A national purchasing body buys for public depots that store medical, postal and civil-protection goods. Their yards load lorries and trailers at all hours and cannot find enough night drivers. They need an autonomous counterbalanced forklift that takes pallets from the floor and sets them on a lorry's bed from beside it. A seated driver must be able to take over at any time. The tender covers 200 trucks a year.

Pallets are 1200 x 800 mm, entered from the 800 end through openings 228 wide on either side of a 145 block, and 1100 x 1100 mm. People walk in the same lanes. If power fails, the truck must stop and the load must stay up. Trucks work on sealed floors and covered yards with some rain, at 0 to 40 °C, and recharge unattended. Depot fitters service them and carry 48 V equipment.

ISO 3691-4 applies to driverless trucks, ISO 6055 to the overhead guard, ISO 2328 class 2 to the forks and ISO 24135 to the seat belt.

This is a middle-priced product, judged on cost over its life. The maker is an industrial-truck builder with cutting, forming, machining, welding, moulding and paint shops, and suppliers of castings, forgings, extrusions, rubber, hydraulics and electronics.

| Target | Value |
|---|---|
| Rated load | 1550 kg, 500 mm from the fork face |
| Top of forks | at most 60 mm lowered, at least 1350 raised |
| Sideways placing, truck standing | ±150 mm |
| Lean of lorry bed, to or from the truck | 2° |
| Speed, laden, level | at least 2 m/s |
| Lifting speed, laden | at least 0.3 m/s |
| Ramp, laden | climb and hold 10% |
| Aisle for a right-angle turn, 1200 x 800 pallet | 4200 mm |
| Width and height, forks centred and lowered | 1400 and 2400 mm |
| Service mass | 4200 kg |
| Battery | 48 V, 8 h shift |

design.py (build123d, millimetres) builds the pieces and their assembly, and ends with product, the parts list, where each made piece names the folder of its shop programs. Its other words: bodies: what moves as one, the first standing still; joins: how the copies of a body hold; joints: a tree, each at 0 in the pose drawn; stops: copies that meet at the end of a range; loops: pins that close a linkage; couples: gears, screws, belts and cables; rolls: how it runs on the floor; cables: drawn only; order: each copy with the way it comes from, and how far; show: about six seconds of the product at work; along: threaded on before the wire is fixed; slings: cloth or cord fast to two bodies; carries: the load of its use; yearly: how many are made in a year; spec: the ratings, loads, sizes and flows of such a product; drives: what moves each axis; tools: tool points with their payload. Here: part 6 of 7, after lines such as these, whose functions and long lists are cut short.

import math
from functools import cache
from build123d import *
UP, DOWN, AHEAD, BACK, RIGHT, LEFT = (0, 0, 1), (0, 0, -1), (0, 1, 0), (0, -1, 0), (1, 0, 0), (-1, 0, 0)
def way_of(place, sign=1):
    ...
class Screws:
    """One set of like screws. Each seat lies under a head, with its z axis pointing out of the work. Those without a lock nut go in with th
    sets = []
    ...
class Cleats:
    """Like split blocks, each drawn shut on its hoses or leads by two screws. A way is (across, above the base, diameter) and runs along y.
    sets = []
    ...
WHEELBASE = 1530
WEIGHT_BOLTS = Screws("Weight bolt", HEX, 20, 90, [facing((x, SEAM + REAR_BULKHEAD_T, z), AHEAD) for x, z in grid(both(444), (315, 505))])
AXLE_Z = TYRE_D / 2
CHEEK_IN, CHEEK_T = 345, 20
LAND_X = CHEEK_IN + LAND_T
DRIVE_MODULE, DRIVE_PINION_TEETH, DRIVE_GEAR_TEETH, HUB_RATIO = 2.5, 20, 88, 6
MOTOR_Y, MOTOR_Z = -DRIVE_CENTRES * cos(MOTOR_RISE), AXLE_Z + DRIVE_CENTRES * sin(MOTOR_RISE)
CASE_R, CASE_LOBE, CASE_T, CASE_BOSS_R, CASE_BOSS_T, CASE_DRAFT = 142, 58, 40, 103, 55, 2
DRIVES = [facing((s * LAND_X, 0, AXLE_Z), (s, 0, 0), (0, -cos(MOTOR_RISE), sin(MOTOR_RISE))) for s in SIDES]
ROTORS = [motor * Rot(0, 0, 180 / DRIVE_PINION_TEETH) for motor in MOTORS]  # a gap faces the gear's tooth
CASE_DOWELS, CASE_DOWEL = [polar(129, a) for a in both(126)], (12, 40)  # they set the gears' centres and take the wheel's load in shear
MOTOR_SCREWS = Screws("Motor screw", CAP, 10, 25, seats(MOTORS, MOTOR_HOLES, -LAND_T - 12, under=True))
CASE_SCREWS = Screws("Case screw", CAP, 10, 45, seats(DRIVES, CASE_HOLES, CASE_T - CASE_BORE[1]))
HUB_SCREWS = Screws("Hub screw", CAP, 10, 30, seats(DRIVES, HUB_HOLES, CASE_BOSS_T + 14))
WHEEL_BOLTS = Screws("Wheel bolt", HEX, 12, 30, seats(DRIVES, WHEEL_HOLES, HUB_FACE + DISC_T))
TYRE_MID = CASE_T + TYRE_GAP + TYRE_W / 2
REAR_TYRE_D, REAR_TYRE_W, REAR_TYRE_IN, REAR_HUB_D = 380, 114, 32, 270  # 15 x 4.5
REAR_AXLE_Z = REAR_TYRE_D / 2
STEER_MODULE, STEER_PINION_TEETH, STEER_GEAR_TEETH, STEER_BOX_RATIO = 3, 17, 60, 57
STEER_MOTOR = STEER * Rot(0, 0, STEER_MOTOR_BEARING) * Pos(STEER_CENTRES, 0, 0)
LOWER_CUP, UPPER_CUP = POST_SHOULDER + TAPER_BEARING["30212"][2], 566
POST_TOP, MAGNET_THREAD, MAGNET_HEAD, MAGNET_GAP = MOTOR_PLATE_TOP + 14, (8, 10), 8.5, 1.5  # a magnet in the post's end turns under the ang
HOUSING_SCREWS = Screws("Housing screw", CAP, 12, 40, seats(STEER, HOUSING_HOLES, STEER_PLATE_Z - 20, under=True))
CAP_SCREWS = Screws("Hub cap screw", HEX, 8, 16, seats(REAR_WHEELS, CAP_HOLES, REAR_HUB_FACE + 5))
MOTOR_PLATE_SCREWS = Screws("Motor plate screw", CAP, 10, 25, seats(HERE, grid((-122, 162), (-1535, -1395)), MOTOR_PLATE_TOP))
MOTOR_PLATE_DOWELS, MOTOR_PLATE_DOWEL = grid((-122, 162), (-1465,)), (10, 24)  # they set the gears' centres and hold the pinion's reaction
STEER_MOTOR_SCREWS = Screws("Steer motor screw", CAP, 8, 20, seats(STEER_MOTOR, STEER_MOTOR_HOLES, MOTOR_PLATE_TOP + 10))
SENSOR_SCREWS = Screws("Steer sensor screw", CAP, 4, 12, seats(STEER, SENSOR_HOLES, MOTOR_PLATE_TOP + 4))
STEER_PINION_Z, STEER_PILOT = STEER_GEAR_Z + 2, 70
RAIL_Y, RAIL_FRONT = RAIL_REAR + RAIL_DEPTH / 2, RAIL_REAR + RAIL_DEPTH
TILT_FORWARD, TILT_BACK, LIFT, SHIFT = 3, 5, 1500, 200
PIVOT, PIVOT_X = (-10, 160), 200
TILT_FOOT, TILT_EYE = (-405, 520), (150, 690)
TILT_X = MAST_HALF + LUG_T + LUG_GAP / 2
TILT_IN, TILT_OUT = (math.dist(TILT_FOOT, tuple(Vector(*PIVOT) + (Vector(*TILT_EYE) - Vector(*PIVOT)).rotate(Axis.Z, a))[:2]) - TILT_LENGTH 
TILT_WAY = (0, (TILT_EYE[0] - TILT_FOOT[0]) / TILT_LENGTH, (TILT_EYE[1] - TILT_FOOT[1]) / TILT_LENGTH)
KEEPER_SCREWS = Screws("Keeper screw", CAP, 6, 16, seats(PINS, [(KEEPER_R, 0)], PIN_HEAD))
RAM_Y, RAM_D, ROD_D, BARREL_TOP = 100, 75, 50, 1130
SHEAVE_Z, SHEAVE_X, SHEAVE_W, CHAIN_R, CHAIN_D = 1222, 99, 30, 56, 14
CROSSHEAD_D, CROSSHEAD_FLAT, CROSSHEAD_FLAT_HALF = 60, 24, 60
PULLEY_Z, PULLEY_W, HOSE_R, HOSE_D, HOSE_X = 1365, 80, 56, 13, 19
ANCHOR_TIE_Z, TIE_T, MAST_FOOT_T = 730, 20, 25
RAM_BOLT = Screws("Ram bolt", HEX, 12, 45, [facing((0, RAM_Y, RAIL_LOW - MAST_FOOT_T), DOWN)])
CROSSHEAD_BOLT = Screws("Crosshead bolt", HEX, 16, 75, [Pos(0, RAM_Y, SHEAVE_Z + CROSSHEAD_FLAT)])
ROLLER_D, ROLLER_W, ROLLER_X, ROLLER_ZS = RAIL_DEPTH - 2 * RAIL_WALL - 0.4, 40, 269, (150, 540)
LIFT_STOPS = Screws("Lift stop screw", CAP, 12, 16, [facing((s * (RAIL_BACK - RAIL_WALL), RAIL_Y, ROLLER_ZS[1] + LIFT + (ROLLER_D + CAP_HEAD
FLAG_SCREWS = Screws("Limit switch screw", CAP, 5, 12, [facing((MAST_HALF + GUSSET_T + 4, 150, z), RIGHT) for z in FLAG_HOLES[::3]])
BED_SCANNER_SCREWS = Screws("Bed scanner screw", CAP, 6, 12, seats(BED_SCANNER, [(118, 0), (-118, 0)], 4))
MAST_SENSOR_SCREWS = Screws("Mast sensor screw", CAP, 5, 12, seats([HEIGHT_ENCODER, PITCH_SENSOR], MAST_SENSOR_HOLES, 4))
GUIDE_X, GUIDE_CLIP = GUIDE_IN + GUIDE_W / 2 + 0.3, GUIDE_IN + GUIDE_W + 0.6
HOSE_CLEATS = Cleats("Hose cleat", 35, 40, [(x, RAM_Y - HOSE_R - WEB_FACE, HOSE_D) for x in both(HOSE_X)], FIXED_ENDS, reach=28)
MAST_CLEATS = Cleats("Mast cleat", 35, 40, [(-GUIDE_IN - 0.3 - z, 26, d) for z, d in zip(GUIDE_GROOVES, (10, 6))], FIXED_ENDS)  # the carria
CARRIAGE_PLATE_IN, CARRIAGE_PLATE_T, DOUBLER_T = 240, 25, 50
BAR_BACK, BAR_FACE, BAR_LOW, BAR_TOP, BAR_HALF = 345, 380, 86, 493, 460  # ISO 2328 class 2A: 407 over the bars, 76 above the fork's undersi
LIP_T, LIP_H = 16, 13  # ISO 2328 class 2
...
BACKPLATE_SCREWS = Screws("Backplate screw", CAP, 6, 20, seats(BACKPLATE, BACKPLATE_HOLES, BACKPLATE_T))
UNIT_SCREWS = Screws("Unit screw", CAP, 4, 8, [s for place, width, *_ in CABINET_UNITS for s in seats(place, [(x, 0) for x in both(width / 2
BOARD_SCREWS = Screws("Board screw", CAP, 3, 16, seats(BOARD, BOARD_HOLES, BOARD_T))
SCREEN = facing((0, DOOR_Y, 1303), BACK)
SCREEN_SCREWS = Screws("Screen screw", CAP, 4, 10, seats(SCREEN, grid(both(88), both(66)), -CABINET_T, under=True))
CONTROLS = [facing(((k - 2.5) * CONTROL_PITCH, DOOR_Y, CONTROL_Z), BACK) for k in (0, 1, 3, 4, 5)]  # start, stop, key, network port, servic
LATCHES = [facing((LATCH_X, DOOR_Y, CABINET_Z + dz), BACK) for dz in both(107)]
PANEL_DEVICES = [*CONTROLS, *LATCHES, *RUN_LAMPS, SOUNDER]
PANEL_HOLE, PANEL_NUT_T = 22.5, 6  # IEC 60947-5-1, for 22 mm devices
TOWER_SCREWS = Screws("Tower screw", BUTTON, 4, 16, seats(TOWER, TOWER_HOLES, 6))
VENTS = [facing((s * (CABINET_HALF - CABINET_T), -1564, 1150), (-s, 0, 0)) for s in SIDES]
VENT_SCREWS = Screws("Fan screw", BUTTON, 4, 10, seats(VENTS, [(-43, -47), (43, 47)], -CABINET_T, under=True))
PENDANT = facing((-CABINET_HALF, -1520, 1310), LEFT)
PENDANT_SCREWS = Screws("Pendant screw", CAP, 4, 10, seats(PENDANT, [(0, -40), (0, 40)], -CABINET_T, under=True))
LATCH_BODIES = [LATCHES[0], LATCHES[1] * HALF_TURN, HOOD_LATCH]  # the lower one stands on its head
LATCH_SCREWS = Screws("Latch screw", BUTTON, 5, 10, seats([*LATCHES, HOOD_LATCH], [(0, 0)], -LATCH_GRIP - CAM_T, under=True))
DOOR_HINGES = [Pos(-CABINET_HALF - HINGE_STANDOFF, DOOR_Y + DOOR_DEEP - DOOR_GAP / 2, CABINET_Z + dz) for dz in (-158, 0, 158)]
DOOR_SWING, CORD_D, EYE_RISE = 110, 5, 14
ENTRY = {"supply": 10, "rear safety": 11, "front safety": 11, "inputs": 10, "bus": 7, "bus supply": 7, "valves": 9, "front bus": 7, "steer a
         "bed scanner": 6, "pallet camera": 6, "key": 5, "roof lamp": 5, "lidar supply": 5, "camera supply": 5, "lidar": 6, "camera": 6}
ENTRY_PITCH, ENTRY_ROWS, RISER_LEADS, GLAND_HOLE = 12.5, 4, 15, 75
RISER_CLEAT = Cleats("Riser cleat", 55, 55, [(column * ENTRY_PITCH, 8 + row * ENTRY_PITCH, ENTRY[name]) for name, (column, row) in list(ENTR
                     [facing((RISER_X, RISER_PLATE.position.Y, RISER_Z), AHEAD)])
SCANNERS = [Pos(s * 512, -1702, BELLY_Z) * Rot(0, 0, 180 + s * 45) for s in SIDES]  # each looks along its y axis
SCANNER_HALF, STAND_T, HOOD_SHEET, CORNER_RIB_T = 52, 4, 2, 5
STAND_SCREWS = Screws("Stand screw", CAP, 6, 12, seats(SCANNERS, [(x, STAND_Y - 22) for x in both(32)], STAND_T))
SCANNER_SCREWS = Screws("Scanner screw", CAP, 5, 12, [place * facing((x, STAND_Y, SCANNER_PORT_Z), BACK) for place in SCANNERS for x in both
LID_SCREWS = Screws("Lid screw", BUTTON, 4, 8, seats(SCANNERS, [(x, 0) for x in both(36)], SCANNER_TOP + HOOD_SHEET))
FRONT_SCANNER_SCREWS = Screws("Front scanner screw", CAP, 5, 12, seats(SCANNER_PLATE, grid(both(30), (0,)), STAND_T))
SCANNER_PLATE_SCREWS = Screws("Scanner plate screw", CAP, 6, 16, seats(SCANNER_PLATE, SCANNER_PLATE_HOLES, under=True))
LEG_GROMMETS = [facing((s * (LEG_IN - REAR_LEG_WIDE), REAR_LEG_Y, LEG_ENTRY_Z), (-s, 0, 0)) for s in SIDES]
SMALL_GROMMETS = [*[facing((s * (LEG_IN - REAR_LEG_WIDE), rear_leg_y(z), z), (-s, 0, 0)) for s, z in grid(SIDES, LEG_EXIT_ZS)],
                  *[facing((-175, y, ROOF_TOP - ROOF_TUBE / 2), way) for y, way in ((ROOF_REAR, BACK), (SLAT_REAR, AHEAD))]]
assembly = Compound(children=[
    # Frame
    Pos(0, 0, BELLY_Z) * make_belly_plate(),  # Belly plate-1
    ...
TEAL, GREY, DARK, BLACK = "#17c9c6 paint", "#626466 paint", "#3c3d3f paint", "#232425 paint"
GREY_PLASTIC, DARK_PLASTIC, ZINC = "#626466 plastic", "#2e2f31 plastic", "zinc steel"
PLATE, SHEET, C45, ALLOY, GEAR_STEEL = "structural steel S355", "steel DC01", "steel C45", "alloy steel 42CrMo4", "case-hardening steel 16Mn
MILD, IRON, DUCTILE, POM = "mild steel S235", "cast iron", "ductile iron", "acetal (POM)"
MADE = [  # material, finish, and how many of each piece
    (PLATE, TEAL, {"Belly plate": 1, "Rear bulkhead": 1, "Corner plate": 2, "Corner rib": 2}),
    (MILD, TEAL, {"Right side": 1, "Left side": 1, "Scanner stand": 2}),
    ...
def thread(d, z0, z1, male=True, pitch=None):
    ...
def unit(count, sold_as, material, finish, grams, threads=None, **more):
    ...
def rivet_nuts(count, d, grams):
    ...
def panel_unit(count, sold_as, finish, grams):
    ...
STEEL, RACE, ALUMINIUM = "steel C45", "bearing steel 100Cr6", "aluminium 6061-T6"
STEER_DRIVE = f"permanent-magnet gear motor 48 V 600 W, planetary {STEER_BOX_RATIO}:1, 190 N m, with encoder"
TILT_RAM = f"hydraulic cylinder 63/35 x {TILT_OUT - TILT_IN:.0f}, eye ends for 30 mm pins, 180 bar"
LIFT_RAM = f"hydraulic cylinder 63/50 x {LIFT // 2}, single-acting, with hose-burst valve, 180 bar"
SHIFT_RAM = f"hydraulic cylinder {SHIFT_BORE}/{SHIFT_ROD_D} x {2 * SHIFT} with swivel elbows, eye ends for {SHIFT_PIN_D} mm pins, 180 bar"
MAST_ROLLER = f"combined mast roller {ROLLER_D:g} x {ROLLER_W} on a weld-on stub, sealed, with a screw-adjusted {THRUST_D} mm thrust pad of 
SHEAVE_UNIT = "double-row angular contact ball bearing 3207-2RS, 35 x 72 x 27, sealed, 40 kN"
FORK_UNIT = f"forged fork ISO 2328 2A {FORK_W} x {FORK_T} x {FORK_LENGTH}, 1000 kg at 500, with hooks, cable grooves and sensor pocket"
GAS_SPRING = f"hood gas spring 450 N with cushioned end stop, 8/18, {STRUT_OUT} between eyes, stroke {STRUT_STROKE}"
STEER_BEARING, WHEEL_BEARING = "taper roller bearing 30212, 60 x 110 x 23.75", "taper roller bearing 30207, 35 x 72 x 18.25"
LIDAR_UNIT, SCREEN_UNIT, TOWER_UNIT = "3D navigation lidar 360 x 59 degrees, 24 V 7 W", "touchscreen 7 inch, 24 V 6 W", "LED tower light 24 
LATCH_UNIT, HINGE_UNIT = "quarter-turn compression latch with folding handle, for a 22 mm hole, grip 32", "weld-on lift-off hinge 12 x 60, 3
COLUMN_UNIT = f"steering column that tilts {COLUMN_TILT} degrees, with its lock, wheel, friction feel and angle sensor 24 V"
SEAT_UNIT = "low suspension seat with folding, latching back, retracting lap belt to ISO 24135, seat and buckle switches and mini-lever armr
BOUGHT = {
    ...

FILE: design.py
    "Gas spring rod": unit(2, GAS_SPRING, STEEL, "chrome", 115),
    "Steer bearing cup": unit(2, STEER_BEARING, RACE, "steel", 300),
    "Steer bearing cone": unit(2, STEER_BEARING, RACE, "steel", 600),
    "Wheel bearing cup": unit(4, WHEEL_BEARING, RACE, "steel", 110),
    "Wheel bearing cone": unit(4, WHEEL_BEARING, RACE, "steel", 220),
    "Steer seal": unit(1, "rotary shaft seal 90 x 110 x 12, type A, nbr", "rubber NBR", "black rubber", 50),
    "Wheel seal": unit(2, "rotary shaft seal 45 x 72 x 8, type A, nbr", "rubber NBR", "black rubber", 28),
    "Steer nut": unit(1, "bearing lock nut KM9, M45x1.5, self-locking", STEEL, "steel", 120, thread(45, 0, 10, False, 1.5)),
    "Axle nut": unit(2, "bearing lock nut KM6, M30x1.5, self-locking", STEEL, "steel", 45, thread(30, 0, 7, False, 1.5)),
    "Steer motor": unit(1, STEER_DRIVE, STEEL, BLACK, 10500),
    "Steer motor shaft": unit(1, STEER_DRIVE, STEEL, "steel", 500),
    "Steer sensor": unit(1, "absolute magnetic angle sensor, safety-rated, 24 V, with a CANopen output and a two-channel one, air gap 1 to 3", ALUMINIUM, BLACK, 150),
    "Steer magnet": unit(1, "diametral position magnet 8 x 3 in a stainless M8 screw holder", "stainless steel 304", "steel", 13, thread(MAGNET_THREAD[0], 0, -MAGNET_THREAD[1])),
    "Battery": unit(1, "lithium iron phosphate traction battery 48 V 450 Ah with management board and current shunt on CANopen, key-switched output, fused charging port switched by the pilot, "
                       "and 640 A plug with signal contacts, in a ballasted tray DIN 43531 830 x 540 x 627", MILD, BLACK, 708000),
    "Inverter": unit(2, "AC motor controller 48 V 150 A, 350 A peak, CANopen, with safe torque off and brake output", ALUMINIUM, DARK_PLASTIC, 2800),
    "Pump inverter": unit(1, "AC motor controller 48 V 300 A, 550 A peak, CANopen, with safe torque off", ALUMINIUM, DARK_PLASTIC, 3600),
    "Heat sink": unit(3, "finned heat sink 140 x 176 x 28 with fans 24 V 4 W, 0.12 K/W", ALUMINIUM, "aluminium", 1000, INVERTER_SCREWS.threads(HEAT_SINKS[0], INVERTER_FLANGE + HEAT_PLATE_T, slice(4), SINK_BASE)),
    "Baffle post": unit(3, f"hexagon standoff M5 x {BAFFLE_STANDOFF}, male and female, steel", ZINC, ZINC, 21, thread(5, -BAFFLE_STANDOFF, 0.5 - BAFFLE_STANDOFF - HEAT_PLATE_T) + thread(5, 0, -12, False)),
    "Contactor": unit(2, "main contactor 48 V 500 A with mirror contact, coil 24 V 0.5 A", "PA6-GF30", DARK_PLASTIC, 900),
    "Main fuse": unit(1, "bolt-down fuse 500 A 80 V in its holder", "PA6-GF30", DARK_PLASTIC, 200),
    "Precharge unit": unit(1, "precharge unit 48 V: force-guided relay 8 A with feedback contact, coil 24 V 0.1 A, in series with a 10 ohm pulse resistor of 500 J", ALUMINIUM, DARK, 250),
    "Branch fuses": unit(1, "fuse holder 58 V, two ways, with bolt-down fuses of 50 A and 15 A", "PA6-GF30", DARK_PLASTIC, 120),
    "Blower": unit(1, "cross-flow fan 24 V 12 W, 300 long, 120 m3/h", ALUMINIUM, DARK, 450),
    "Steer driver": unit(1, "steering controller 48 V 50 A, CANopen, with safe torque off", ALUMINIUM, "aluminium", 700),
    "Converter": unit(1, "DC-DC converter 48 V to 24 V 500 W, fused", ALUMINIUM, "aluminium", 900),
    "Charging contacts": unit(1, "charging contact plate 48 V 200 A, two poles and a pilot", "PA6-GF30", DARK_PLASTIC, 1600),
    "Oil tank": unit(1, "hydraulic tank 25 l with suction elbow, breather and return filter, filled", "HDPE", "#d8d6cc plastic", 26000),
    "Pump unit": unit(1, "AC pump motor 48 V 11 kW with encoder and gear pump 16 cm3, 180 bar", STEEL, DARK, 50000),
    "Junction box": unit(len(JUNCTIONS), "junction box 24 V 8 A, a terminal for each core, with eight M12 sockets and a gland, IP67", "PBT-GF30", DARK_PLASTIC, 220),
    "Valve block": unit(1, "proportional valve block, three sections, 24 V 1.2 A coils, all shut without current, with relief at 180 bar, load-holding valves and pressure sensor", STEEL, ZINC, 11500),
    "Pivot bush": unit(2, "wrapped bronze bush 30 x 34 x 30", "phosphor bronze", "bronze", 50),
    "Sheave inner ring": unit(2, SHEAVE_UNIT, RACE, "steel", 250),
    "Sheave outer ring": unit(2, SHEAVE_UNIT, RACE, "steel", 200),
    "Tilt barrel": unit(2, TILT_RAM, STEEL, GREY, 6800),
    "Tilt rod": unit(2, TILT_RAM, STEEL, "chrome", 4200),
    "Lift barrel": unit(1, LIFT_RAM, STEEL, GREY, 14500, RAM_BOLT.threads(Pos(0, RAM_Y, 0), MAST_FOOT_T, depth=28)),
    "Lift rod": unit(1, LIFT_RAM, STEEL, "chrome", 15000, CROSSHEAD_BOLT.threads(Pos(0, RAM_Y, 0), 2 * CROSSHEAD_FLAT, depth=38)),
    "Shift barrel": unit(1, SHIFT_RAM, STEEL, GREY, 4000),
    "Shift rod": unit(1, SHIFT_RAM, STEEL, "chrome", 2500),
    "Shift spacer": unit(2, "steel spacer 25.5 x 36 x 5", STEEL, ZINC, 20),
    "Chain anchor": unit(4, "anchor bolt M16 for leaf chain BL534, with pin", ALLOY, ZINC, 250, thread(16, -50, 30)),
    "Roller stub": unit(4, MAST_ROLLER, PLATE, "steel", 950, thread(THRUST_SCREW[0], STUB_BACK - CARRIAGE_PLATE_T, THRUST_BACK - THRUST_SET_IN, False)),
    "Thrust pad": unit(4, MAST_ROLLER, "PA6", "#c9c04a plastic", 23),
    "Thrust screw": unit(4, MAST_ROLLER, ALLOY, "blackened steel", 105, thread(THRUST_SCREW[0], THRUST_BACK - THRUST_SCREW[1], THRUST_BACK)),
    "Thrust nut": (4, {"bought": "ISO4032 M16"}),
    "Roller outer ring": unit(4, MAST_ROLLER, RACE, "steel", 830),
    "Fork": unit(2, FORK_UNIT, ALLOY, GREY, 42500, TIP_SCREWS.threads(FORKS[0], 4, slice(2), 7)),
    "Upper hook": unit(2, FORK_UNIT, PLATE, GREY, 840),
    "Lower hook": unit(2, FORK_UNIT, PLATE, GREY, 530),
    "Height encoder": unit(1, "draw-wire encoder 2 m, two channels, 24 V", ALUMINIUM, BLACK, 800),
    "Bed scanner": unit(1, "3D lidar for the lorry's bed in its steel case, power over Ethernet 12 W", MILD, GREY, 3200),
    "Shift encoder": unit(1, "draw-wire encoder 0.5 m, safety-rated, 24 V, with a CANopen output and a two-channel one", ALUMINIUM, BLACK, 350),
    **{name: unit(1, f"eye bolt DIN 444 LB M6 x {length}", ZINC, ZINC, grams, thread(6, -10, -length)) for name, length, grams in (("Height eye", HEIGHT_EYE_LENGTH, 20), ("Shift eye", WIRE_EYE_LENGTH, 13))},
    "Limit switch": unit(1, "photoelectric limit switch 24 V on its bracket", MILD, GREY, 150),
    "Pitch sensor": unit(1, "inclination sensor, CANopen 24 V", ALUMINIUM, BLACK, 120),
    "Pallet camera": unit(1, "3D time-of-flight camera, power over Ethernet 10 W", ALUMINIUM, DARK, 600),
    "Tip sensor": unit(2, "photoelectric fork-tip sensor 24 V", "stainless steel 304", DARK, 60),
    "Tube plug": unit(2, "tube plug 60 x 40", "LDPE", GREY_PLASTIC, 18),
    "Lidar": unit(1, LIDAR_UNIT, ALUMINIUM, "#c4c6c8 paint", 240),
    "Lidar dome": unit(1, LIDAR_UNIT, "PC", "#2f7fae plastic", 25),
    "Roof camera": unit(1, "3D curtain camera 24 V 12 W", ALUMINIUM, GREY, 750, CAMERA_SCREWS.threads(ROOF_CAMERA, CAMERA_T)),
    "Warning lamp": unit(3, "LED pedestrian warning lamp 24 V 10 W, stud M6", ALUMINIUM, GREY, 350, thread(6, 0, -16)),
    "Work light": unit(2, "LED work light 24 V 12 W", ALUMINIUM, GREY, 300),
    "Side sensor": unit(2, "side obstacle sensor 24 V 2 W", ALUMINIUM, GREY, 300),
    "Pedal": unit(2, "electronic pedal, Hall sensor 24 V", "PA6-GF30", DARK_PLASTIC, 450),
    "Display": unit(1, "truck display, CANopen 24 V 3 W", "ABS", "#7a7c7e plastic", 500, DISPLAY_SCREWS.threads(DISPLAY, SHELL + APRON_T, slice(2))),
    "Switch pod": unit(1, "switch pod 24 V with parking brake and stop switch", "ABS", DARK_PLASTIC, 200, DISPLAY_SCREWS.threads(SWITCH_POD, SHELL, slice(2, 4))),
    "Steering column": unit(1, COLUMN_UNIT, MILD, GREY_PLASTIC, 5500, COLUMN_SCREWS.threads(STEERING_WHEEL, DASH_PLATE_T)),
    "Column tube": unit(1, COLUMN_UNIT, MILD, GREY_PLASTIC, 3500),
    "Steering wheel": unit(1, COLUMN_UNIT, "PP", GREY_PLASTIC, 1100),
    "Seat": unit(1, SEAT_UNIT, "PVC", "#45474a plastic", 17000, SEAT_SCREWS.threads(SEAT, HOOD_T)),
    "Seat back": unit(1, SEAT_UNIT, "PVC", "#45474a plastic", 7000),
    "Belt reel": unit(1, SEAT_UNIT, "PA6", DARK_PLASTIC, 700),
    "Belt buckle": unit(1, SEAT_UNIT, "PA6", DARK_PLASTIC, 300),
    "Armrest": unit(1, SEAT_UNIT, "ABS", GREY_PLASTIC, 7000),
    "Backplate spacer": unit(4, "aluminium spacer 6.4 x 12 x 8", ALUMINIUM, "aluminium", 2),
    "Board spacer": unit(4, "aluminium spacer 3.2 x 6 x 10", ALUMINIUM, "aluminium", 0.6),
    "Computer": unit(1, "fanless industrial computer 24 V 60 W, Ethernet and CAN", ALUMINIUM, DARK, 2400),
    "Safety controller": unit(1, "modular safety controller 24 V 12 W, PL e: 24 two-channel inputs, eight two-channel outputs 2 A, speed and direction monitor for two encoders, CANopen", "PC", "#e8c61a plastic", 950),
    "Stop relay": unit(1, "safety relay 24 V, two force-guided contacts in series 6 A, with feedback contact", "PC", "#e8c61a plastic", 250),
    "Network switch": unit(1, "Ethernet switch 24 V 6 W, eight ports with power over Ethernet", ALUMINIUM, DARK, 500),
    "Radio": unit(1, "Wi-Fi and 5G client 24 V 8 W", ALUMINIUM, DARK, 300),
    "Terminal strip": unit(1, "fused terminal strip 24 V 20 A, 16 ways", "PA6", "#9a9c9e plastic", 350),
    "Touchscreen": unit(1, SCREEN_UNIT, "ABS", GREY_PLASTIC, 560, SCREEN_SCREWS.threads(SCREEN, CABINET_T, depth=12)),
    "Screen glass": unit(1, SCREEN_UNIT, "glass", "#1d2b45 plastic", 50),
    "Start button": panel_unit(1, "push button 22 mm, green, 24 V 2 A", "#2fbf4a plastic", 30),
    "Stop button": panel_unit(1, "emergency stop button 22 mm, two contacts, 24 V 2 A", "#d8261c plastic", 45),
    "Mode selector": panel_unit(1, "selector switch 22 mm, two contacts, 24 V 2 A", DARK_PLASTIC, 35),
    "Key switch": panel_unit(1, "key switch 22 mm, 24 V 2 A", "#8a8c8e plastic", 55),
    "Service port": panel_unit(2, "panel socket 22 mm with cap, RJ45 or USB", "#8a8c8e plastic", 25),
    "Run lamp": panel_unit(2, "LED dome lamp 24 V 1 W, green, for a 22 mm hole", "#6cf01e plastic", 50),
    "Sounder": panel_unit(1, "sounder 22 mm, 24 V 1 W", DARK_PLASTIC, 20),
    "Panel nut": unit(len(PANEL_DEVICES) + 2, "slotted round panel nut M22x1.5, 28 wide, 6 thick, brass", "brass C360", "nickel", 11, thread(22, 0, PANEL_NUT_T, False, 1.5)),
    "Aerial": unit(2, "Wi-Fi whip aerial, stud M8", "ABS", GREY_PLASTIC, 20, thread(8, 0, -14)),
    "Flat aerial": unit(1, "5G flat aerial, stud M8", "ABS", GREY_PLASTIC, 110, thread(8, 0, -14)),
    "Tower light": unit(1, TOWER_UNIT, "PC", "#dcdee0 plastic", 420),
    "Green lens": unit(1, TOWER_UNIT, "PC", "#00b45a plastic", 40),
    "Amber lens": unit(1, TOWER_UNIT, "PC", "#ffb400 plastic", 40),
    "Red lens": unit(1, TOWER_UNIT, "PC", "#e8005f plastic", 40),
    "Filter fan": unit(2, "filter fan 80 mm, 24 V 2 W", "ABS", DARK_PLASTIC, 160, VENT_SCREWS.threads(VENTS[0], CABINET_T, slice(2), 14)),
    "Pendant": unit(1, "hand pendant 24 V with stop button, in its holder", "ABS", DARK_PLASTIC, 350, PENDANT_SCREWS.threads(PENDANT, CABINET_T)),
    "Latch": unit(3, LATCH_UNIT, "zinc", GREY, 120, thread(22, 0, -14, pitch=1.5)),
    "Latch handle": unit(3, LATCH_UNIT, "zinc", GREY, 50, LATCH_SCREWS.threads(LATCH_BODIES[0], 0.3, slice(1))),
    "Latch cam": unit(3, LATCH_UNIT, MILD, ZINC, 24),
    "Hinge pin half": unit(3, HINGE_UNIT, MILD, GREY, 36),
    "Hinge cap half": unit(3, HINGE_UNIT, MILD, GREY, 23),
    "Cabinet pin": unit(1, f"ball lock pin {HINGE_PIN_D} x {2 * KNUCKLE_H} with button head, stainless", "stainless steel 304", "steel", 260),
    "Cabinet buffer": unit(1, "self-adhesive rubber buffer 10 x 5.6 x 39", "rubber EPDM", "black rubber", 3),
    "Door cord": unit(1, "braided polyester cord 5 mm, 5 kN", "cord", "black rubber", 6),
    "Door gasket": unit(1, "self-adhesive edge trim 6 x 10.5, EPDM foam, 2.5 m", "foam", "black rubber", 40),
    "Grommet": unit(1, f"cable entry grommet for a {GLAND_HOLE} mm hole, with strain relief for {len(ENTRY)} leads, IP65", "rubber EPDM", "black rubber", 30),
    "Small grommet": unit(len(SMALL_GROMMETS), "rubber grommet for a 20 mm hole in 3 mm", "rubber EPDM", "black rubber", 2),
    "Leg grommet": unit(2, f"rubber grommet for a {LEG_ENTRY_D} mm hole in 3 mm", "rubber EPDM", "black rubber", 3),
    "Hood grommet": unit(1, "rubber grommet for a 20 mm hole in 4 mm", "rubber EPDM", "black rubber", 2),
    **{f"{name} edge trim": unit(1, f"rubber edge trim for {wall} mm plate, joined to a ring", "rubber EPDM", "black rubber", grams) for name, wall, grams in (("Front", FRONT_BULKHEAD_T, 200), ("Middle", BULKHEAD_T, 75))},
    **{c.name: unit(len(c.places), f"split multi-line clamp after DIN 3015, {len(c.ways)} ways, for two M6 screws", "PA6-GF30", DARK_PLASTIC, round(0.03 * c.height * (c.ends[1][0] - c.ends[0][0]))) for c in Cleats.sets},
    "Small rivet nut": rivet_nuts(len(SMALL_RIVET_NUTS), 5, 1.6),
    "Large rivet nut": rivet_nuts(len(LARGE_RIVET_NUTS), 6, 3.4),
    "Contact edge": unit(1, "safety contact edge 30 x 26, 8.2 kilohm, 24 V", "rubber EPDM", "#5a5c5e rubber", 2100),
    "Scanner": unit(3, "safety laser scanner 275 degrees, protective field 5.5 m, four field sets, 24 V 7 W", ALUMINIUM, "#707274 paint", 1150,
                    [*SCANNER_SCREWS.threads(SCANNERS[0], STAND_T, slice(2)), *LID_SCREWS.threads(SCANNERS[0], HOOD_SHEET, slice(2))]),
    "Anchor nut": (8, {"bought": "ISO4032 M16"}),
    **{name: (len(s.seats), {"bought": f"ISO10511 M{s.d}"}) for name, s in {"Tower nut": TOWER_SCREWS, "Lidar nut": LIDAR_SCREWS, "Pedal nut": PEDAL_SCREWS, "Pod nut": POD_SCREWS}.items()},
    "Pod washer": (2, {"bought": "ISO7089 M6"}),
    "Aerial nut": (3, {"bought": "ISO4032 M8"}),
    "Pad washer": (4, {"bought": "ISO7089 M6"}),
    "Cowl washer": (4, {"bought": "ISO7089 M6"}),
    "Cover washer": unit(2, "sealing washer 6.4 x 12 x 1.6, EPDM", "rubber EPDM", "black rubber", 0.2),
    "Pad dowel": (4, {"bought": "ISO2338 8x16"}),
    "Case dowel": (4, {"bought": "ISO2338 {}x{}".format(*CASE_DOWEL)}),
    "Motor plate dowel": (2, {"bought": "ISO2338 {}x{}".format(*MOTOR_PLATE_DOWEL)}),

    **{s.name: (len(s.seats), {"bought": f"{s.kind} M{s.d}x{s.length}"}) for s in Screws.sets},
}
PIECES = {**{name: (count, {"folder": name.lower().replace(" ", "_"), "material": material, "finish": finish}) for material, finish, counts in MADE for name, count in counts.items()}, **BOUGHT}


def named(names, part=0, of=1):
    """The copies in a list of names. A name without a number stands for all its copies, or for one of so many equal parts of them."""
    copies = []
    for name in " ".join(names.split()).split(", "):
        share = PIECES[name][0] // of if name in PIECES else 0
        copies += [f"{name}-{part * share + k + 1}" for k in range(share)] if name in PIECES else [name]
    return copies


def joined(how, table):
    """Joins from {name: names}: where both have several copies, each goes with its share of the other's."""
    joins = []
    for first, others in table.items():
        for other in others.split(", "):
            few, many = sorted((named(first), named(other)), key=len)
            joins += [[few[k * len(few) // len(many)], copy, how] for k, copy in enumerate(many)]
    return joins


JOINS = [
    *joined("weld", {
        "Belly plate": "Rear bulkhead, Front bulkhead, Middle bulkhead, Right cheek, Left cheek", "Rear bulkhead": "Right side, Left side, Steer plate, Steer gusset, Deck, Lower strut lug, Cable tray",
        "Front bulkhead": "Right side, Left side, Step, Cable tray", "Middle bulkhead": "Right side, Left side, Right cheek, Left cheek, Frame tilt lug, Step, Sill",
        "Right cheek": "Fender-1, Cross beam", "Left cheek": "Fender-2, Cross beam",
        "Right side": "Fender-1, Sill-1", "Left side": "Fender-2, Sill-2", "Cross beam": "Frame pivot lug, Scanner arm", "Fender": "Sill, Guard ear", "Steer gusset": "Steer plate, Deck", "Steer plate": "Gear guard", "Step": "Sill",
        "Rail": "Rear rib, Front rib, Mast foot, Lower tie, Anchor tie, Rail pad", "Anchor tie": "Anchor web", "Rail pad": "Tilt shelf, Rear rib, Front rib",
        "Rear rib": "Middle tie, Mast gusset, Tilt shelf", "Front rib": "Mast gusset, Tilt shelf", "Front rib-2": "Scanner shield", "Rail plate": "Rear rib-1, Front rib-1",
        "Lower tie": "Mast foot, Mast pivot lug", "Mast gusset": "Top tie", "Tilt shelf": "Mast tilt lug",
        "Mast tilt lug-2": "Rail pad-1, Rear rib-1, Front rib-1", "Mast tilt lug-3": "Rail pad-2, Rear rib-2, Front rib-2", "Pulley strap": "Crosshead, Chain guard", "Chain guard-2": "Cable keeper",
        "Carriage plate": "Roller stub, Carriage upper bar, Carriage lower bar, Carriage doubler, Anchor shelf, Carriage tie", "Carriage doubler": "Carriage upper bar, Carriage lower bar",
        "Cylinder lug": "Carriage upper bar, Carriage lower bar", "Carriage lower bar": "Anchor shelf",
        "Carriage upper bar": "Encoder bracket", "Hood": "Hood rail, Hood arm, Upper strut lug",
        "Upper fork bar": "Hanger, Shift post, Shift lug", "Lower fork bar": "Shift post, Shift lug", "Hanger": "Shift post",
        "Backrest bow": "Backrest rail, Backrest bar, Backrest stay", "Backrest rail": "Backrest bar, Backrest stay",
        "Front leg": "Rear leg, Front foot, Roof tube, Roof facing, Dash plate", "Front leg-1": "Roof bar, Mirror stay", "Front leg-2": "Roof bar, Grab handle",
        "Rear leg": "Leg face, Rear foot, Hood lug, Hinge leaf", "Rear leg-1": "Riser plate", "Roof slat": "Roof tube, Roof bar-1, Roof bar-2, Roof bar-3", "Hinge leaf-1": "Knuckle-1, Knuckle-2", "Hinge leaf-2": "Knuckle-3, Knuckle-4",
        "Pedestal": "Pedestal base", "Floor": "Floor rib", "Door": "Hinge cap half, Cord eye-2", "Cabinet": "Door stop, Cabinet rail, Hinge pin half, Cord eye-1", "Cabinet rail-1": "Knuckle-5, Knuckle-7", "Cabinet rail-2": "Knuckle-6, Knuckle-8",
        "Bumper carrier": "Bumper tab, Corner plate", "Corner plate": "Corner rib", "Scanner stand": "Scanner guard", "Scanner hood": "Scanner lid"}),
    *joined("press", {
        "Counterweight": "Tow pin", "Rear bulkhead": "Weight pin", "Right cheek": "Case dowel-1, Case dowel-2", "Left cheek": "Case dowel-3, Case dowel-4",
        "Deck": "Motor plate dowel", "Front rim": "Front tyre", "Rear hub": "Tyre band, Wheel bearing cup, Wheel seal", "Steer housing": "Steer bearing cup, Steer seal",
        "Steer post": "Rear axle", "Mast pivot lug": "Pivot bush", "Chain sheave": "Sheave outer ring", "Pad dowel": "Carriage upper bar", "Front leg": "Tube plug",
        "Upper pad-1": "Pad dowel-1", "Upper pad-2": "Pad dowel-3", "Pulley strap": "Pulley pin", "Cylinder lug": "Shift pin-1", "Shift lug": "Shift pin-2", "Knuckle-1": "Hinge pin-1", "Knuckle-6": "Hinge pin-2"}),
    *joined("snap", {
        "Drive motor rotor": "Drive pinion circlip", "Hub input": "Drive gear circlip", "Steer motor shaft": "Steer pinion circlip", "Crosshead": "Sheave circlip, Pulley circlip-1", "Chain sheave": "Sheave retaining ring",
        "Pulley pin": "Pulley circlip-2", "Shift pin": "Shift circlip", "Hinge pin": "Hinge circlip", "Cabinet": "Grommet", "Front bulkhead": "Front edge trim", "Middle bulkhead": "Middle edge trim",
        "Rear leg": "Leg grommet", "Rear leg-1": "Small grommet-1, Small grommet-2", "Rear leg-2": "Small grommet-3, Small grommet-4", "Roof tube": "Small grommet-5, Small grommet-6", "Hood": "Hood grommet"}),
    *[[tube, f"{size} rivet nut-{k + 1}", "crimp"] for size, tubes in (("Small", [f"Front leg-{n}" for n in (1, 1, 2, 2) * 2] + named("Rear leg") + named("Roof tube") * 4),
                                                                            ("Large", named("Roof tube, Front leg, Roof tube, Roof tube")))
      for k, tube in enumerate(tubes)],
    *joined("glue", {"Right panel": "Panel bracket-1, Panel bracket-2", "Left panel": "Panel bracket-3, Panel bracket-4", "Floor": "Floor mat", "Cabinet": "Door gasket", "Hinge leaf-2": "Cabinet buffer",
                     "Tyre band": "Rear tyre", "Bumper carrier": "Contact edge"}),
]

# ---------------------------------------------------------------- Bodies and axes
HANDS = (("right", 0, 1), ("left", 1, -1))  # name, which half of the copies, side
LATCH_NAMES, DOOR_NUTS, (DASH_NUT, HOOD_NUT) = ("upper latch", "lower latch", "hood latch"), named("Panel nut")[:len(CONTROLS) + len(LATCHES)], named("Panel nut")[-2:]
REEVED_ENDS = "Chain anchor, Anchor nut, Hose cleat, Hose cleat screw, Mast cleat, Mast cleat screw"  # half on the mast, half on the carriage
BODIES = {
    "frame": named("Belly plate"),
    "steer post": named("Steer post, Steer magnet, Steer bearing cone, Steer gear key, Steer gear, Steer nut, Rear axle, Wheel bearing cone, Axle nut"),
    "steer pinion": named("Steer motor shaft, Steer pinion key, Steer pinion, Steer pinion circlip"),
    "column": named("Column tube"),
    "steering wheel": named("Steering wheel"),
    "cabinet": named("""Cabinet, Cabinet rail, Knuckle-5, Knuckle-6, Knuckle-7, Knuckle-8, Hinge pin-2, Hinge circlip-2, Door stop, Cord eye-1, Door cord, Hinge pin half, Door gasket, Grommet, Backplate spacer, Backplate, Backplate screw,
                        Computer, Safety controller, Network switch, Radio, Terminal strip, Stop relay, Unit screw, Board spacer, IO board, Board screw, Filter fan, Fan screw, Run lamp, Sounder,
                        Aerial, Flat aerial, Aerial nut, Tower light, Green lens, Amber lens, Red lens, Tower screw, Tower nut, Pendant, Pendant screw""") + named("Panel nut")[len(DOOR_NUTS):-2],
    "cabinet pin": named("Cabinet pin"),
    "door": named("Door, Hinge cap half, Cord eye-2, Touchscreen, Screen glass, Screen screw, Start button, Stop button, Key switch, Service port, Latch-1, Latch-2") + DOOR_NUTS,
    "hood": named("Hood, Hood rail, Hood arm, Upper strut lug, Strut pin-3, Strut pin-4, Hood grommet, Seat, Belt reel, Belt buckle, Armrest, Seat screw, Hood pod, Pod washer, Pod screw, Pod nut, Latch-3") + [HOOD_NUT],
    "seat back": named("Seat back"),
    **{name: named("Latch handle, Latch cam, Latch screw", k, 3) for k, name in enumerate(LATCH_NAMES)},
    "mast": named("""Rail, Rear rib, Front rib, Mast foot, Lower tie, Anchor tie, Anchor web, Middle tie, Mast gusset, Top tie, Mast pivot lug, Pivot bush, Rail pad, Rail plate, Tilt shelf, Mast tilt lug, Pivot pin-5, Pivot pin-6,
                     Keeper screw-5, Keeper screw-6, Pin nipple-5, Pin nipple-6, Lift barrel, Ram bolt, Height encoder, Bed scanner, Bed scanner screw, Scanner shield, Limit switch, Limit switch screw,
                     Pitch sensor, Mast sensor screw, Lift stop screw""") + named(REEVED_ENDS, 0, 2) + named("Junction box, Junction screw", 4, 6),
    "ram": named("Lift rod, Crosshead, Crosshead bolt, Pulley strap, Chain guard, Cable keeper, Sheave inner ring, Sheave circlip, Pulley pin, Pulley circlip"),
    "hose pulley": named("Hose pulley"),
    "cable pulley": named("Cable pulley"),
    "carriage": named("""Carriage plate, Carriage doubler, Carriage tie, Roller stub, Thrust pad, Thrust screw, Thrust nut, Height eye, Encoder bracket, Pad nipple-3, Pad nipple-4, Carriage upper bar, Carriage lower bar,
                         Cylinder lug, Anchor shelf, Pad dowel, Upper pad, Lower pad, Pad washer, Pad screw, Pallet camera, Shift encoder, Carriage sensor screw, Shift pin-1, Shift spacer-1, Shift circlip-1""")
                + named(REEVED_ENDS, 1, 2) + named("Junction box, Junction screw", 5, 6),
    **{f"roller {k + 1}": [name] for k, name in enumerate(named("Roller outer ring"))},
    "shifter": named("""Hanger, Upper fork bar, Lower fork bar, Shift post, Shift lug, Shift hook, Hook screw, Shift pin-2, Shift spacer-2, Shift circlip-2, Backrest bow, Backrest rail,
                        Backrest bar, Backrest stay, Backrest screw, Fork stop screw, Shift eye, Pad nipple-1, Pad nipple-2"""),
    "shift barrel": named("Shift barrel"),
    "shift rod": named("Shift rod"),
    **{f"{hand} {body}": named(names, k, 2) for hand, k, _ in HANDS for body, names in {
        "wheel": "Front rim, Front tyre, Hub output, Wheel bolt",
        "gear": "Drive gear, Hub input, Drive gear key, Drive gear circlip",
        "rotor": "Drive motor rotor, Drive brake disc, Drive pinion key, Drive pinion, Drive pinion circlip",
        "rear wheel": "Rear hub, Rear tyre, Tyre band, Wheel bearing cup, Wheel seal, Hub cap, Hub cap screw",
        "tilt barrel": "Tilt barrel", "tilt rod": "Tilt rod", "sheave": "Chain sheave, Sheave outer ring, Sheave retaining ring", "strut tube": "Gas spring tube", "strut rod": "Gas spring rod",
        "fork": "Fork, Upper hook, Lower hook, Tip sensor, Tip sensor screw", "lock pin": "Lock pin"}.items()},
}


def joint(name, kind, on, at, axis, span=None, moves=None, **more):
    return {"name": name, "type": kind, "on": on, "moves": moves or name, "at": list(at), "axis": list(axis), **({"range": list(span)} if span else {}), **more}


STEER_LOCK, PIN_LIFT, LATCH_TURN, STRUT_SWING = 90, 12, 90, 72
FORK_RANGE = (FORK_NEAREST - FORK_X, FORK_WIDEST - FORK_X)
JOINTS = [
    joint("steer", "hinge", "frame", (0, -WHEELBASE, LOWER_CUP), UP, (-STEER_LOCK, STEER_LOCK), "steer post"),
    joint("steer pinion", "hinge", "frame", (*tuple(STEER_MOTOR.position)[:2], STEER_PINION_Z), UP),
    joint("column", "hinge", "frame", (STEERING_WHEEL * Pos(0, *COLUMN_PIVOT)).position, LEFT, (0, COLUMN_TILT), holds_by=["Column tube-1", "Steering column-1"]),
    joint("steering wheel", "hinge", "column", WHEEL_CENTRE, WHEEL_AXIS, holds_by="hand"),
    joint("cabinet", "hinge", "frame", (KNUCKLE_X, KNUCKLE_Y, KNUCKLE_ZS[1]), UP, (0, CABINET_SWING), after={"cabinet pin": CABINET_PIN_LIFT}, holds_by=["Cabinet pin-1", "Knuckle-4"]),
    joint("cabinet pin", "slide", "cabinet", CABINET_PIN.position, UP, (0, HINGE_GRIP + 13), comes_out=True),
    joint("door", "hinge", "cabinet", DOOR_HINGES[1].position, DOWN, (0, DOOR_SWING), after={name: LATCH_TURN for name in LATCH_NAMES[:2]}, holds_by=["Latch cam-1", "Door stop-1"]),
    joint("hood", "hinge", "frame", (0, *HOOD_PIVOT), RIGHT, (0, HOOD_OPEN), after={"hood latch": LATCH_TURN, "seat back": SEAT_FOLD, "column": COLUMN_TILT, "cabinet pin": CABINET_PIN_LIFT, "cabinet": CABINET_SWING},
          holds_by=["Latch cam-3", "Front bulkhead-1"]),
    joint("seat back", "hinge", "hood", (SEAT * Pos(0, *SEAT_PIVOT)).position, LEFT, (0, SEAT_FOLD), holds_by=["Seat back-1", "Seat-1"]),
    *[joint(name, "hinge", body, place.position, way_of(place), (0, LATCH_TURN), holds_by=named("Latch handle, Latch", k, 3))
      for k, (name, body, place) in enumerate(zip(LATCH_NAMES, ("door", "door", "hood"), LATCH_BODIES))],
    joint("tilt", "hinge", "frame", (0, *PIVOT), RIGHT, (-TILT_FORWARD, TILT_BACK), "mast"),
    joint("lift", "slide", "mast", (0, RAIL_Y, ROLLER_ZS[0]), UP, (0, LIFT), "carriage"),
    joint("ram", "slide", "mast", (0, RAM_Y, BARREL_TOP), UP, (0, LIFT / 2)),
    joint("hose pulley", "hinge", "ram", (0, RAM_Y, PULLEY_Z), RIGHT),
    joint("cable pulley", "hinge", "ram", (-GUIDE_X, RAM_Y, SHEAVE_Z), RIGHT),
    *[joint(f"roller {k + 1}", "hinge", "carriage", (place * Pos(0, 0, ROLLER_W / 2)).position, RIGHT) for k, place in enumerate(ROLLERS)],
    joint("side shift", "slide", "carriage", (0, SHIFT_Y, SHIFT_Z), RIGHT, (-SHIFT, SHIFT), "shifter"),
    joint("shift barrel", "hinge", "carriage", SHIFT_CYLINDER.position, AHEAD, (-0.5, 0.5)),
    joint("shift rod", "slide", "shift barrel", SHIFT_CYLINDER.position, RIGHT, (-SHIFT, SHIFT)),
]
for hand, k, s in HANDS:
    JOINTS += [
        joint(f"{hand} wheel", "hinge", "frame", (s * (LAND_X + TYRE_MID), 0, AXLE_Z), LEFT),
        joint(f"{hand} gear", "hinge", "frame", (s * (LAND_X + CASE_BOSS_T), 0, AXLE_Z), LEFT),
        joint(f"{hand} rotor", "hinge", "frame", (s * CHEEK_IN, MOTOR_Y, MOTOR_Z), LEFT),
        joint(f"{hand} rear wheel", "hinge", "steer post", (s * (REAR_TYRE_IN + REAR_TYRE_W / 2), -WHEELBASE, REAR_AXLE_Z), LEFT),
        joint(f"{hand} tilt barrel", "hinge", "frame", (s * TILT_X, *TILT_FOOT), RIGHT, (-3, 3)),
        joint(f"{hand} tilt rod", "slide", f"{hand} tilt barrel", (s * TILT_X, *TILT_FOOT), TILT_WAY, (TILT_IN, TILT_OUT)),
        joint(f"{hand} sheave", "hinge", "ram", (s * SHEAVE_X, RAM_Y, SHEAVE_Z), RIGHT),
        joint(f"{hand} strut tube", "hinge", "hood", (s * STRUT_X, *STRUT_HEAD), LEFT, (0, STRUT_SWING)),
        joint(f"{hand} strut rod", "slide", f"{hand} strut tube", (s * STRUT_X, *STRUT_HEAD), way_of(STRUTS[k]), (0, STRUT_OUT - STRUT_LENGTH)),
        joint(f"{hand} fork", "slide", "shifter", (s * FORK_X, BAR_FACE, BAR_TOP), (s, 0, 0), FORK_RANGE, after={f"{hand} lock pin": PIN_LIFT}, holds_by=[f"Lock pin-{k + 1}", "Upper fork bar-1"]),
        joint(f"{hand} lock pin", "slide", f"{hand} fork", (s * FORK_X, LOCK_PIN_Y, BAR_TOP), UP, (0, UPPER_HOOK_H + 10), comes_out=True),
    ]
STOPS = [{"joint": name, "at": end, "between": pair} for name, ends, pair in (
    ("lift", (LIFT,), ["Roller outer ring-2", "Lift stop screw-1"]), ("ram", (0, LIFT / 2), ["Lift rod-1", "Lift barrel-1"]), ("side shift", (-SHIFT, SHIFT), ["Shift rod-1", "Shift barrel-1"]),
    *[("tilt", (-TILT_FORWARD, TILT_BACK), [f"Tilt rod-{k}", f"Tilt barrel-{k}"]) for k in (1, 2)],
    *[(f"{hand} fork", FORK_RANGE[:1], [f"Upper hook-{k + 1}", f"Fork stop screw-{k + 1}"]) for hand, k, _ in HANDS],
    *[(f"{hand} fork", FORK_RANGE[1:], [f"Fork-{k + 1}", f"Shift post-{k + 1}"]) for hand, k, _ in HANDS],
    *[(name, (0, LATCH_TURN), named("Latch handle, Latch", k, 3)) for k, name in enumerate(LATCH_NAMES)],
    ("hood", (0,), ["Hood-1", "Floor-1"]), *[("hood", (HOOD_OPEN,), named("Gas spring rod, Gas spring tube", k, 2)) for k in range(2)], ("seat back", (0, SEAT_FOLD), ["Seat back-1", "Seat-1"]),
    ("column", (0, COLUMN_TILT), ["Column tube-1", "Steering column-1"]), ("cabinet pin", (0,), ["Cabinet pin-1", "Knuckle-8"]),
    ("cabinet", (0,), ["Knuckle-8", "Cabinet buffer-1"]), ("cabinet", (CABINET_SWING,), ["Cabinet rail-1", "Hinge leaf-1"]),
    *[(f"{hand} lock pin", (0,), [f"Lock pin-{k + 1}", f"Upper hook-{k + 1}"]) for hand, k, _ in HANDS]) for end in ends]
COUPLES = [
    {"follows": "steer pinion", "drive": "steer", "ratio": -STEER_GEAR_TEETH / STEER_PINION_TEETH, "between": ["Steer pinion-1", "Steer gear-1"]},
    {"follows": "ram", "drive": "lift", "ratio": 0.5, "cable": True},  # the ram drives, and lifts the carriage by two leaf chains at 2:1; they are drawn as round cables
    *[{"follows": f"{hand} gear", "drive": f"{hand} wheel", "ratio": HUB_RATIO, "between": named("Hub input, Hub output", k, 2), "unit": True} for hand, k, _ in HANDS],
    *[{"follows": f"{hand} rotor", "drive": f"{hand} gear", "ratio": -DRIVE_GEAR_TEETH / DRIVE_PINION_TEETH, "between": named("Drive pinion, Drive gear", k, 2)} for hand, k, _ in HANDS],
]
# Wheels: 15.7 N m rated and 45 peak through 26.4:1 at 94%. Steering: 175 N m rated and 190 peak at the gear motor, through 3.53:1 at 97%.
# Cylinders: rated at 160 bar and peak at 180, for tilt and side shift on the smaller side of the piston; the lift works on its full bore through a 2:1 chain, the tilt on a lever of 460.
# The lift reaches its speed empty; with the rated load the controller holds it to 360 mm/s, which takes 8.6 kW at the pump.
# The side shift's greased pads take about 9 kN to move under the rated load.
DRIVEN = [
    *[{"joint": f"{hand} wheel", "by": named("Drive motor stator, Drive motor rotor", k, 2), "rated": 390, "peak": 1100, "speed": 620, "brake": True} for hand, k, _ in HANDS],
    {"joint": "steer", "by": ["Steer motor-1", "Steer motor shaft-1"], "rated": 600, "peak": 650, "speed": 45},
    {"joint": "tilt", "by": ["Tilt barrel-1", "Tilt rod-1"], "rated": 31000, "peak": 35000, "speed": 3, "brake": True},
    {"joint": "lift", "by": ["Lift barrel-1", "Lift rod-1"], "rated": 24900, "peak": 28000, "speed": 550, "brake": True},
    {"joint": "side shift", "by": ["Shift barrel-1", "Shift rod-1"], "rated": 17600, "peak": 19800, "speed": 80, "brake": True},
]


# ---------------------------------------------------------------- Order of assembly
def put(names, way=None, travel=50, part=0, of=1):
    return {"put": named(names, part, of), **({"from": list(way), "travel": travel} if way else {})}


def led(names, *path, part=0, of=1):
    return {"put": named(names, part, of), "path": [list(move) for move in path]}


def each_side(names, travel=50, out=1):
    """The right half of the copies from the right and the left half from the left, or both from the middle."""
    return [put(names, (out * s, 0, 0), travel, k, 2) for _, k, s in HANDS]


def each_along(names, places, travel=50, sign=1):
    return [put(names, way_of(place, sign), travel, k, len(places)) for k, place in enumerate(places)]


def group(name, steps, way, travel):
    return [{"group": name, "steps": steps}, put(f"@{name}", way, travel)]


def half_of(screws, k, **way):
    share = len(screws.seats) // 2
    return screws.steps(slice(k * share, (k + 1) * share), **way)


def box_screws(first, last):
    """The screws of those distribution boxes."""
    return JUNCTION_SCREWS.steps(slice(2 * JUNCTIONS.index(first), 2 * JUNCTIONS.index(last) + 2))


def anchor_steps(k, way_out):
    return [*group(f"anchor {k + 1}", [put(f"Chain anchor-{k + 1}"), put(f"Anchor nut-{2 * k + 1}", DOWN, 70)], UP, 60), led(f"Anchor nut-{2 * k + 2}", (0, 0, -35), way_out)]


def rear_wheel_steps(hand, k, s):
    out, inward, of = (s, 0, 0), (-s, 0, 0), {"part": k, "of": 2}
    wheel = [put("Rear hub", **of), put("Rear tyre, Tyre band", out, 120, **of), put("Wheel bearing cup, Wheel bearing cone", inward, 40, 2 * k, 4),
             put("Wheel bearing cup, Wheel bearing cone", out, 50, 2 * k + 1, 4), put("Wheel seal", inward, 15, **of)]
    return [*group(f"{hand} rear wheel", wheel, out, 110), put("Axle nut", out, 35, **of), put("Hub cap", out, 20, **of), *half_of(CAP_SCREWS, k)]


def traction_steps(hand, k, s):
    out, inward, of = (s, 0, 0), (-s, 0, 0), {"part": k, "of": 2}
    case = [put("Gear case", **of), put("Hub housing, Hub input, Hub output", out, 60, **of), *half_of(HUB_SCREWS, k),
            led("Drive gear key", Vector(Plane(DRIVES[k]).x_dir) * 8, (-s * 40, 0, 0), **of), put("Drive gear", inward, 40, **of), put("Drive gear circlip", inward, 10, **of)]
    return [put("Case dowel", out, 25, **of), put("Oil plug, Breather", inward, 16, **of), led("Drive motor stator, Drive motor rotor, Drive brake, Drive brake disc, Drive encoder", (-s * 54, 0, 0), (0, 0, 450), **of), *half_of(MOTOR_SCREWS, k, travel=343, then=(0, 0, 500)),
            put("Drive pinion key", Plane(ROTORS[k]).x_dir, 15, **of), put("Drive pinion", out, 40, **of), put("Drive pinion circlip", out, 15, **of),
            *group(f"{hand} gear case", case, out, 260), *half_of(CASE_SCREWS, k),
            *group(f"{hand} wheel", [put("Front rim", **of), put("Front tyre", inward, 200, **of)], out, 220), *half_of(WHEEL_BOLTS, k)]


def fork_steps(hand, k, s):
    of = {"part": k, "of": 2}
    fork = [put("Fork, Upper hook, Lower hook", **of), put("Tip sensor", way_of(TIP_SENSOR), 20, **of), *half_of(TIP_SCREWS, k)]
    return [{"group": f"{hand} fork", "steps": fork}, led(f"@{hand} fork", (-s * FORK_X, 0, 0), (0, 0, LIP_H), (0, 100, 0)), led("Lock pin", (0, 0, 45), (0, -60, 0), (0, 0, 600), **of)]


def scanner_steps(hand, k, s):
    of, ahead = {"part": k, "of": 2}, Plane(SCANNERS[k]).y_dir
    steps = [put("Scanner stand", **of), put("Scanner guard", ahead, 20, **of), put(f"Scanner-{k + 1}", UP, 150), *half_of(SCANNER_SCREWS, k),
             *group(f"{hand} scanner hood", [put("Scanner hood", **of), put("Scanner lid", UP, 20, **of)], UP, 80), *half_of(LID_SCREWS, k)]
    return [*group(f"{hand} scanner", steps, UP, 60), *half_of(STAND_SCREWS, k)]


FRAME_STEPS = [
    put("Belly plate"), put("Rear bulkhead, Front bulkhead, Middle bulkhead", UP), put("Right side", RIGHT), put("Left side", LEFT), put("Right cheek, Left cheek", AHEAD), put("Cross beam", DOWN, 100),
    put("Frame pivot lug, Frame tilt lug, Scanner arm, Lower strut lug", AHEAD), *each_side("Fender", 260), put("Step", UP, 340), *each_side("Sill"), put("Guard ear", UP), put("Steer plate", BACK), put("Steer gusset", BACK, 300),
    put("Gear guard", BACK), put("Cable tray", UP, 550), put("Deck", UP), put("Weight pin", BACK, 55), put("Front edge trim, Middle edge trim", BACK, 35),
    *[step for cleats in (SCANNER_CLEATS, CHARGE_CLEAT) for step in cleats.steps(travel=60, then=(0, 0, 600))], *MOTOR_CLEATS.steps(0, 2), *MOTOR_CLEATS.steps(2, 1, 60, (0, 0, 600)),
    *SIGNAL_CLEATS.steps(), *BATTERY_CLEAT.steps(),
]

STEER_STEPS = [
    *group("steer housing", [put("Steer housing"), put("Steer bearing cup-1, Steer bearing cone-1", DOWN), put("Steer bearing cup-2, Steer bearing cone-2", UP), put("Steer seal", DOWN, 20)], DOWN, 190),
    *HOUSING_SCREWS.steps(),
    *group("steer post", [put("Steer post"), put("Rear axle", RIGHT, 180), *[step for side in HANDS for step in rear_wheel_steps(*side)]], DOWN, 330),
    led("Steer gear key", (15, 0, 0), (0, 0, 130)), put("Steer gear", UP, 140), put("Steer nut", UP, 100), put("Motor plate dowel", UP, 20), put("Motor plate", UP), *MOTOR_PLATE_SCREWS.steps(),
    *group("steer motor", [put("Steer motor, Steer motor shaft"), put("Steer pinion key", Plane(STEER_MOTOR).x_dir, 20), put("Steer pinion", DOWN), put("Steer pinion circlip", DOWN, 10)], UP, 120),
    *STEER_MOTOR_SCREWS.steps(), put("Precharge unit", UP), *PRECHARGE_SCREWS.steps(), put("Steer magnet", UP, 15), put("Steer sensor", UP, 30), *SENSOR_SCREWS.steps(),
]
POWER_STEPS = [
    put("Pump unit", UP, 500), *PUMP_SCREWS.steps(travel=200), put("Valve block, Junction box-3, Junction box-4", AHEAD), *VALVE_SCREWS.steps(), *box_screws(FRONT_SIGNALS, FRONT_SAFETY),
    put("Oil tank", UP, 640), *TANK_SCREWS.steps(),
    put("Charging contacts", DOWN), *CHARGER_SCREWS.steps(), *[step for side in HANDS for step in traction_steps(*side)],
    put("Heat plate", BACK, 120), *HEAT_PLATE_SCREWS.steps(), put("Heat sink", BACK), led("Inverter, Pump inverter", (0, 45, 0), (0, 0, 230)), *INVERTER_SCREWS.steps(travel=90, then=(0, 0, 300)),
    put("Blower", BACK, 100), *BLOWER_SCREWS.steps(), put("Baffle post", BACK), put("Baffle", BACK), *BAFFLE_SCREWS.steps(),
    put("Contactor, Main fuse, Branch fuses, Steer driver, Converter, Junction box-1, Junction box-2", UP, 300), *DECK_SCREWS.steps(), *box_screws(REAR_BUS, REAR_SAFETY),
    *[put("Tilt barrel, Tilt rod", UP, 200, k, 2) for k in range(2)], put("Pivot pin-3", RIGHT, 150), put("Pivot pin-4", LEFT, 150), *KEEPER_SCREWS.steps(slice(2, 4)),
    put("Pin nipple-3", RIGHT, 12), put("Pin nipple-4", LEFT, 12),
    *group("counterweight", [put("Counterweight"), put("Tow pin", DOWN, 480)], BACK, 400), *WEIGHT_BOLTS.steps(travel=200, then=(0, 0, 900)), put("Battery", UP, 850), *BATTERY_BOLTS.steps(),
]
GUARD_STEPS = [
    put("Front leg"), put("Roof tube", BACK, 60), put("Roof bar", DOWN, 60), put("Roof slat", UP), put("Front foot", BACK, 150), *each_side("Rear leg", 50, -1), put("Rear foot", DOWN),
    *each_side("Leg face, Roof facing"), *each_side("Hood lug", 50, -1), put("Dash plate", way_of(DASH)), put("Mirror stay", DOWN), put("Grab handle", RIGHT), put("Hinge leaf, Riser plate", BACK),
    put("Knuckle-1, Knuckle-2, Knuckle-3, Knuckle-4", BACK), put("Tube plug", BACK, 25), *each_along("Small grommet", SMALL_GROMMETS, 12), *each_along("Leg grommet", LEG_GROMMETS, 12),
    *each_along("Small rivet nut", SMALL_RIVET_NUTS, 15), *each_along("Large rivet nut", LARGE_RIVET_NUTS, 18),
]
HOOD_STEPS = [
    put("Hood"), put("Hood rail, Upper strut lug", DOWN), put("Hood arm", UP), put("Hood grommet", UP, 12), put("Seat, Seat back, Belt reel, Belt buckle, Armrest", UP), *SEAT_SCREWS.steps(), put("Hood pod", RIGHT, 200),
    led("Pod washer", (0, 0, 80), (300, 0, 0)), *POD_SCREWS.steps(travel=95, then=(300, 0, 0)), put("Pod nut", DOWN, 15),
    put("Latch-3, Latch handle-3", AHEAD), put(HOOD_NUT, BACK), put("Latch cam-3", BACK, 10), *LATCH_SCREWS.steps(slice(2, 3)),
]
BODY_STEPS = [
    *group("floor", [put("Floor"), put("Floor rib", DOWN), put("Floor mat", way_of(TOE)), put("Pedal", way_of(TOE)), *PEDAL_SCREWS.steps(), put("Pedal nut", way_of(TOE, -1), 15)], UP, 200), *FLOOR_SCREWS.steps(),
    *group("guard", GUARD_STEPS, UP, 500), *GUARD_BOLTS.steps(), *ROOF_SCREWS.steps(), *RISER_CLEAT.steps(travel=450, then=(300, 0, 0)),
    *[put("Gas spring tube, Gas spring rod", UP, 400, k, 2) for k in range(2)], put("Strut pin-1", RIGHT, 100), put("Strut pin-2", LEFT, 100),
    *group("right panel", [put("Right panel"), put("Panel bracket-1, Panel bracket-2", LEFT)], RIGHT, 100),
    *group("left panel", [put("Left panel"), put("Panel bracket-3, Panel bracket-4", RIGHT)], LEFT, 100), *PANEL_SCREWS.steps(travel=100, then=(0, 0, 600)),
    {"group": "hood", "steps": HOOD_STEPS}, led("@hood", (0, 0, 335), (0, 90, 0), (1100, 0, 0)), *each_side("Hood pin", 30, -1),
    *[led(f"Strut pin-{k + 3}", (-s * 150, 0, 0), (0, 0, -15), (0, -250, 0), (0, 0, 400)) for _, k, s in HANDS],
    led("Top cover", (0, 0, 40), (0, -400, 0)), put("Cover washer", UP), *COVER_SCREWS.steps(),
    *group("right dash", [put("Right dash"), put("Dash apron", way_of(DASH_TOP), 100), put("Display, Switch pod", way_of(DASH_TOP)), *DISPLAY_SCREWS.steps()], RIGHT, 450), *group("left dash", [put("Left dash"), put("Mode selector", way_of(DASH_TOP)), led(DASH_NUT, Vector(way_of(DASH_TOP, -1)) * 50, Vector(way_of(DASH, -1)) * 150)], LEFT, 300),
    *[step for _, k, s in HANDS for step in half_of(DASH_SCREWS, k, travel=230, then=(s * 600, 0, 0))], led("Steering column, Column tube, Steering wheel", (0, -85, 0), (0, 0, 290), (-900, 0, 0)), *COLUMN_SCREWS.steps(),
]
CARRIAGE_STEPS = [
    put("Carriage upper bar, Carriage lower bar"), put("Carriage plate", BACK), *each_side("Carriage doubler"), put("Cylinder lug, Anchor shelf, Carriage tie", BACK, 200), put("Height eye", RIGHT, 25),
    *each_along("Roller stub, Roller outer ring", ROLLERS, 60), led("Encoder bracket", (0, -60, 0), (0, 0, 250)),
    *each_along("Thrust screw", ROLLERS, 95), *each_along("Thrust pad", ROLLERS, 25), *each_along("Thrust nut", ROLLERS, 25, -1), put("Pad dowel", UP, 20),
    *[led(f"Upper pad-{k + 1}", (0, 0, 6), (s * 400, 0, 0)) for _, k, s in HANDS], put("Lower pad", AHEAD), put("Pad washer", AHEAD), *PAD_SCREWS.steps(),
    put("Pad nipple-3, Pad nipple-4", BACK, 12), led("Pallet camera, Junction box-6", (0, -30, 0), (0, 0, 250)), put("Shift encoder", LEFT), *CARRIAGE_SCREWS.steps(), *box_screws(CARRIAGE_BOX, CARRIAGE_BOX),
    *anchor_steps(2, (0, 0, -100)), *anchor_steps(3, (0, 0, -100)), *HOSE_CLEATS.steps(1, 1), *MAST_CLEATS.steps(1, 1),
    put("Shift pin-1", BACK, 80), put("Shift spacer-1", AHEAD), put("Shift barrel, Shift rod", AHEAD, 60), put("Shift circlip-1", AHEAD, 10),
    *group("shifter", [put("Upper fork bar, Lower fork bar"), *each_side("Shift post"), put("Shift lug", AHEAD), put("Hanger", BACK)], RIGHT, 950),
    put("Pad nipple-1, Pad nipple-2, Shift eye", UP, 12), put("Shift spacer-2", RIGHT), put("Shift pin-2", AHEAD, 80), put("Shift circlip-2", BACK, 10), put("Shift hook", DOWN, 70), *HOOK_SCREWS.steps(),
    *group("backrest", [put("Backrest bow"), put("Backrest rail", AHEAD), put("Backrest bar, Backrest stay", AHEAD)], AHEAD, 80), *BACKREST_SCREWS.steps(),
]
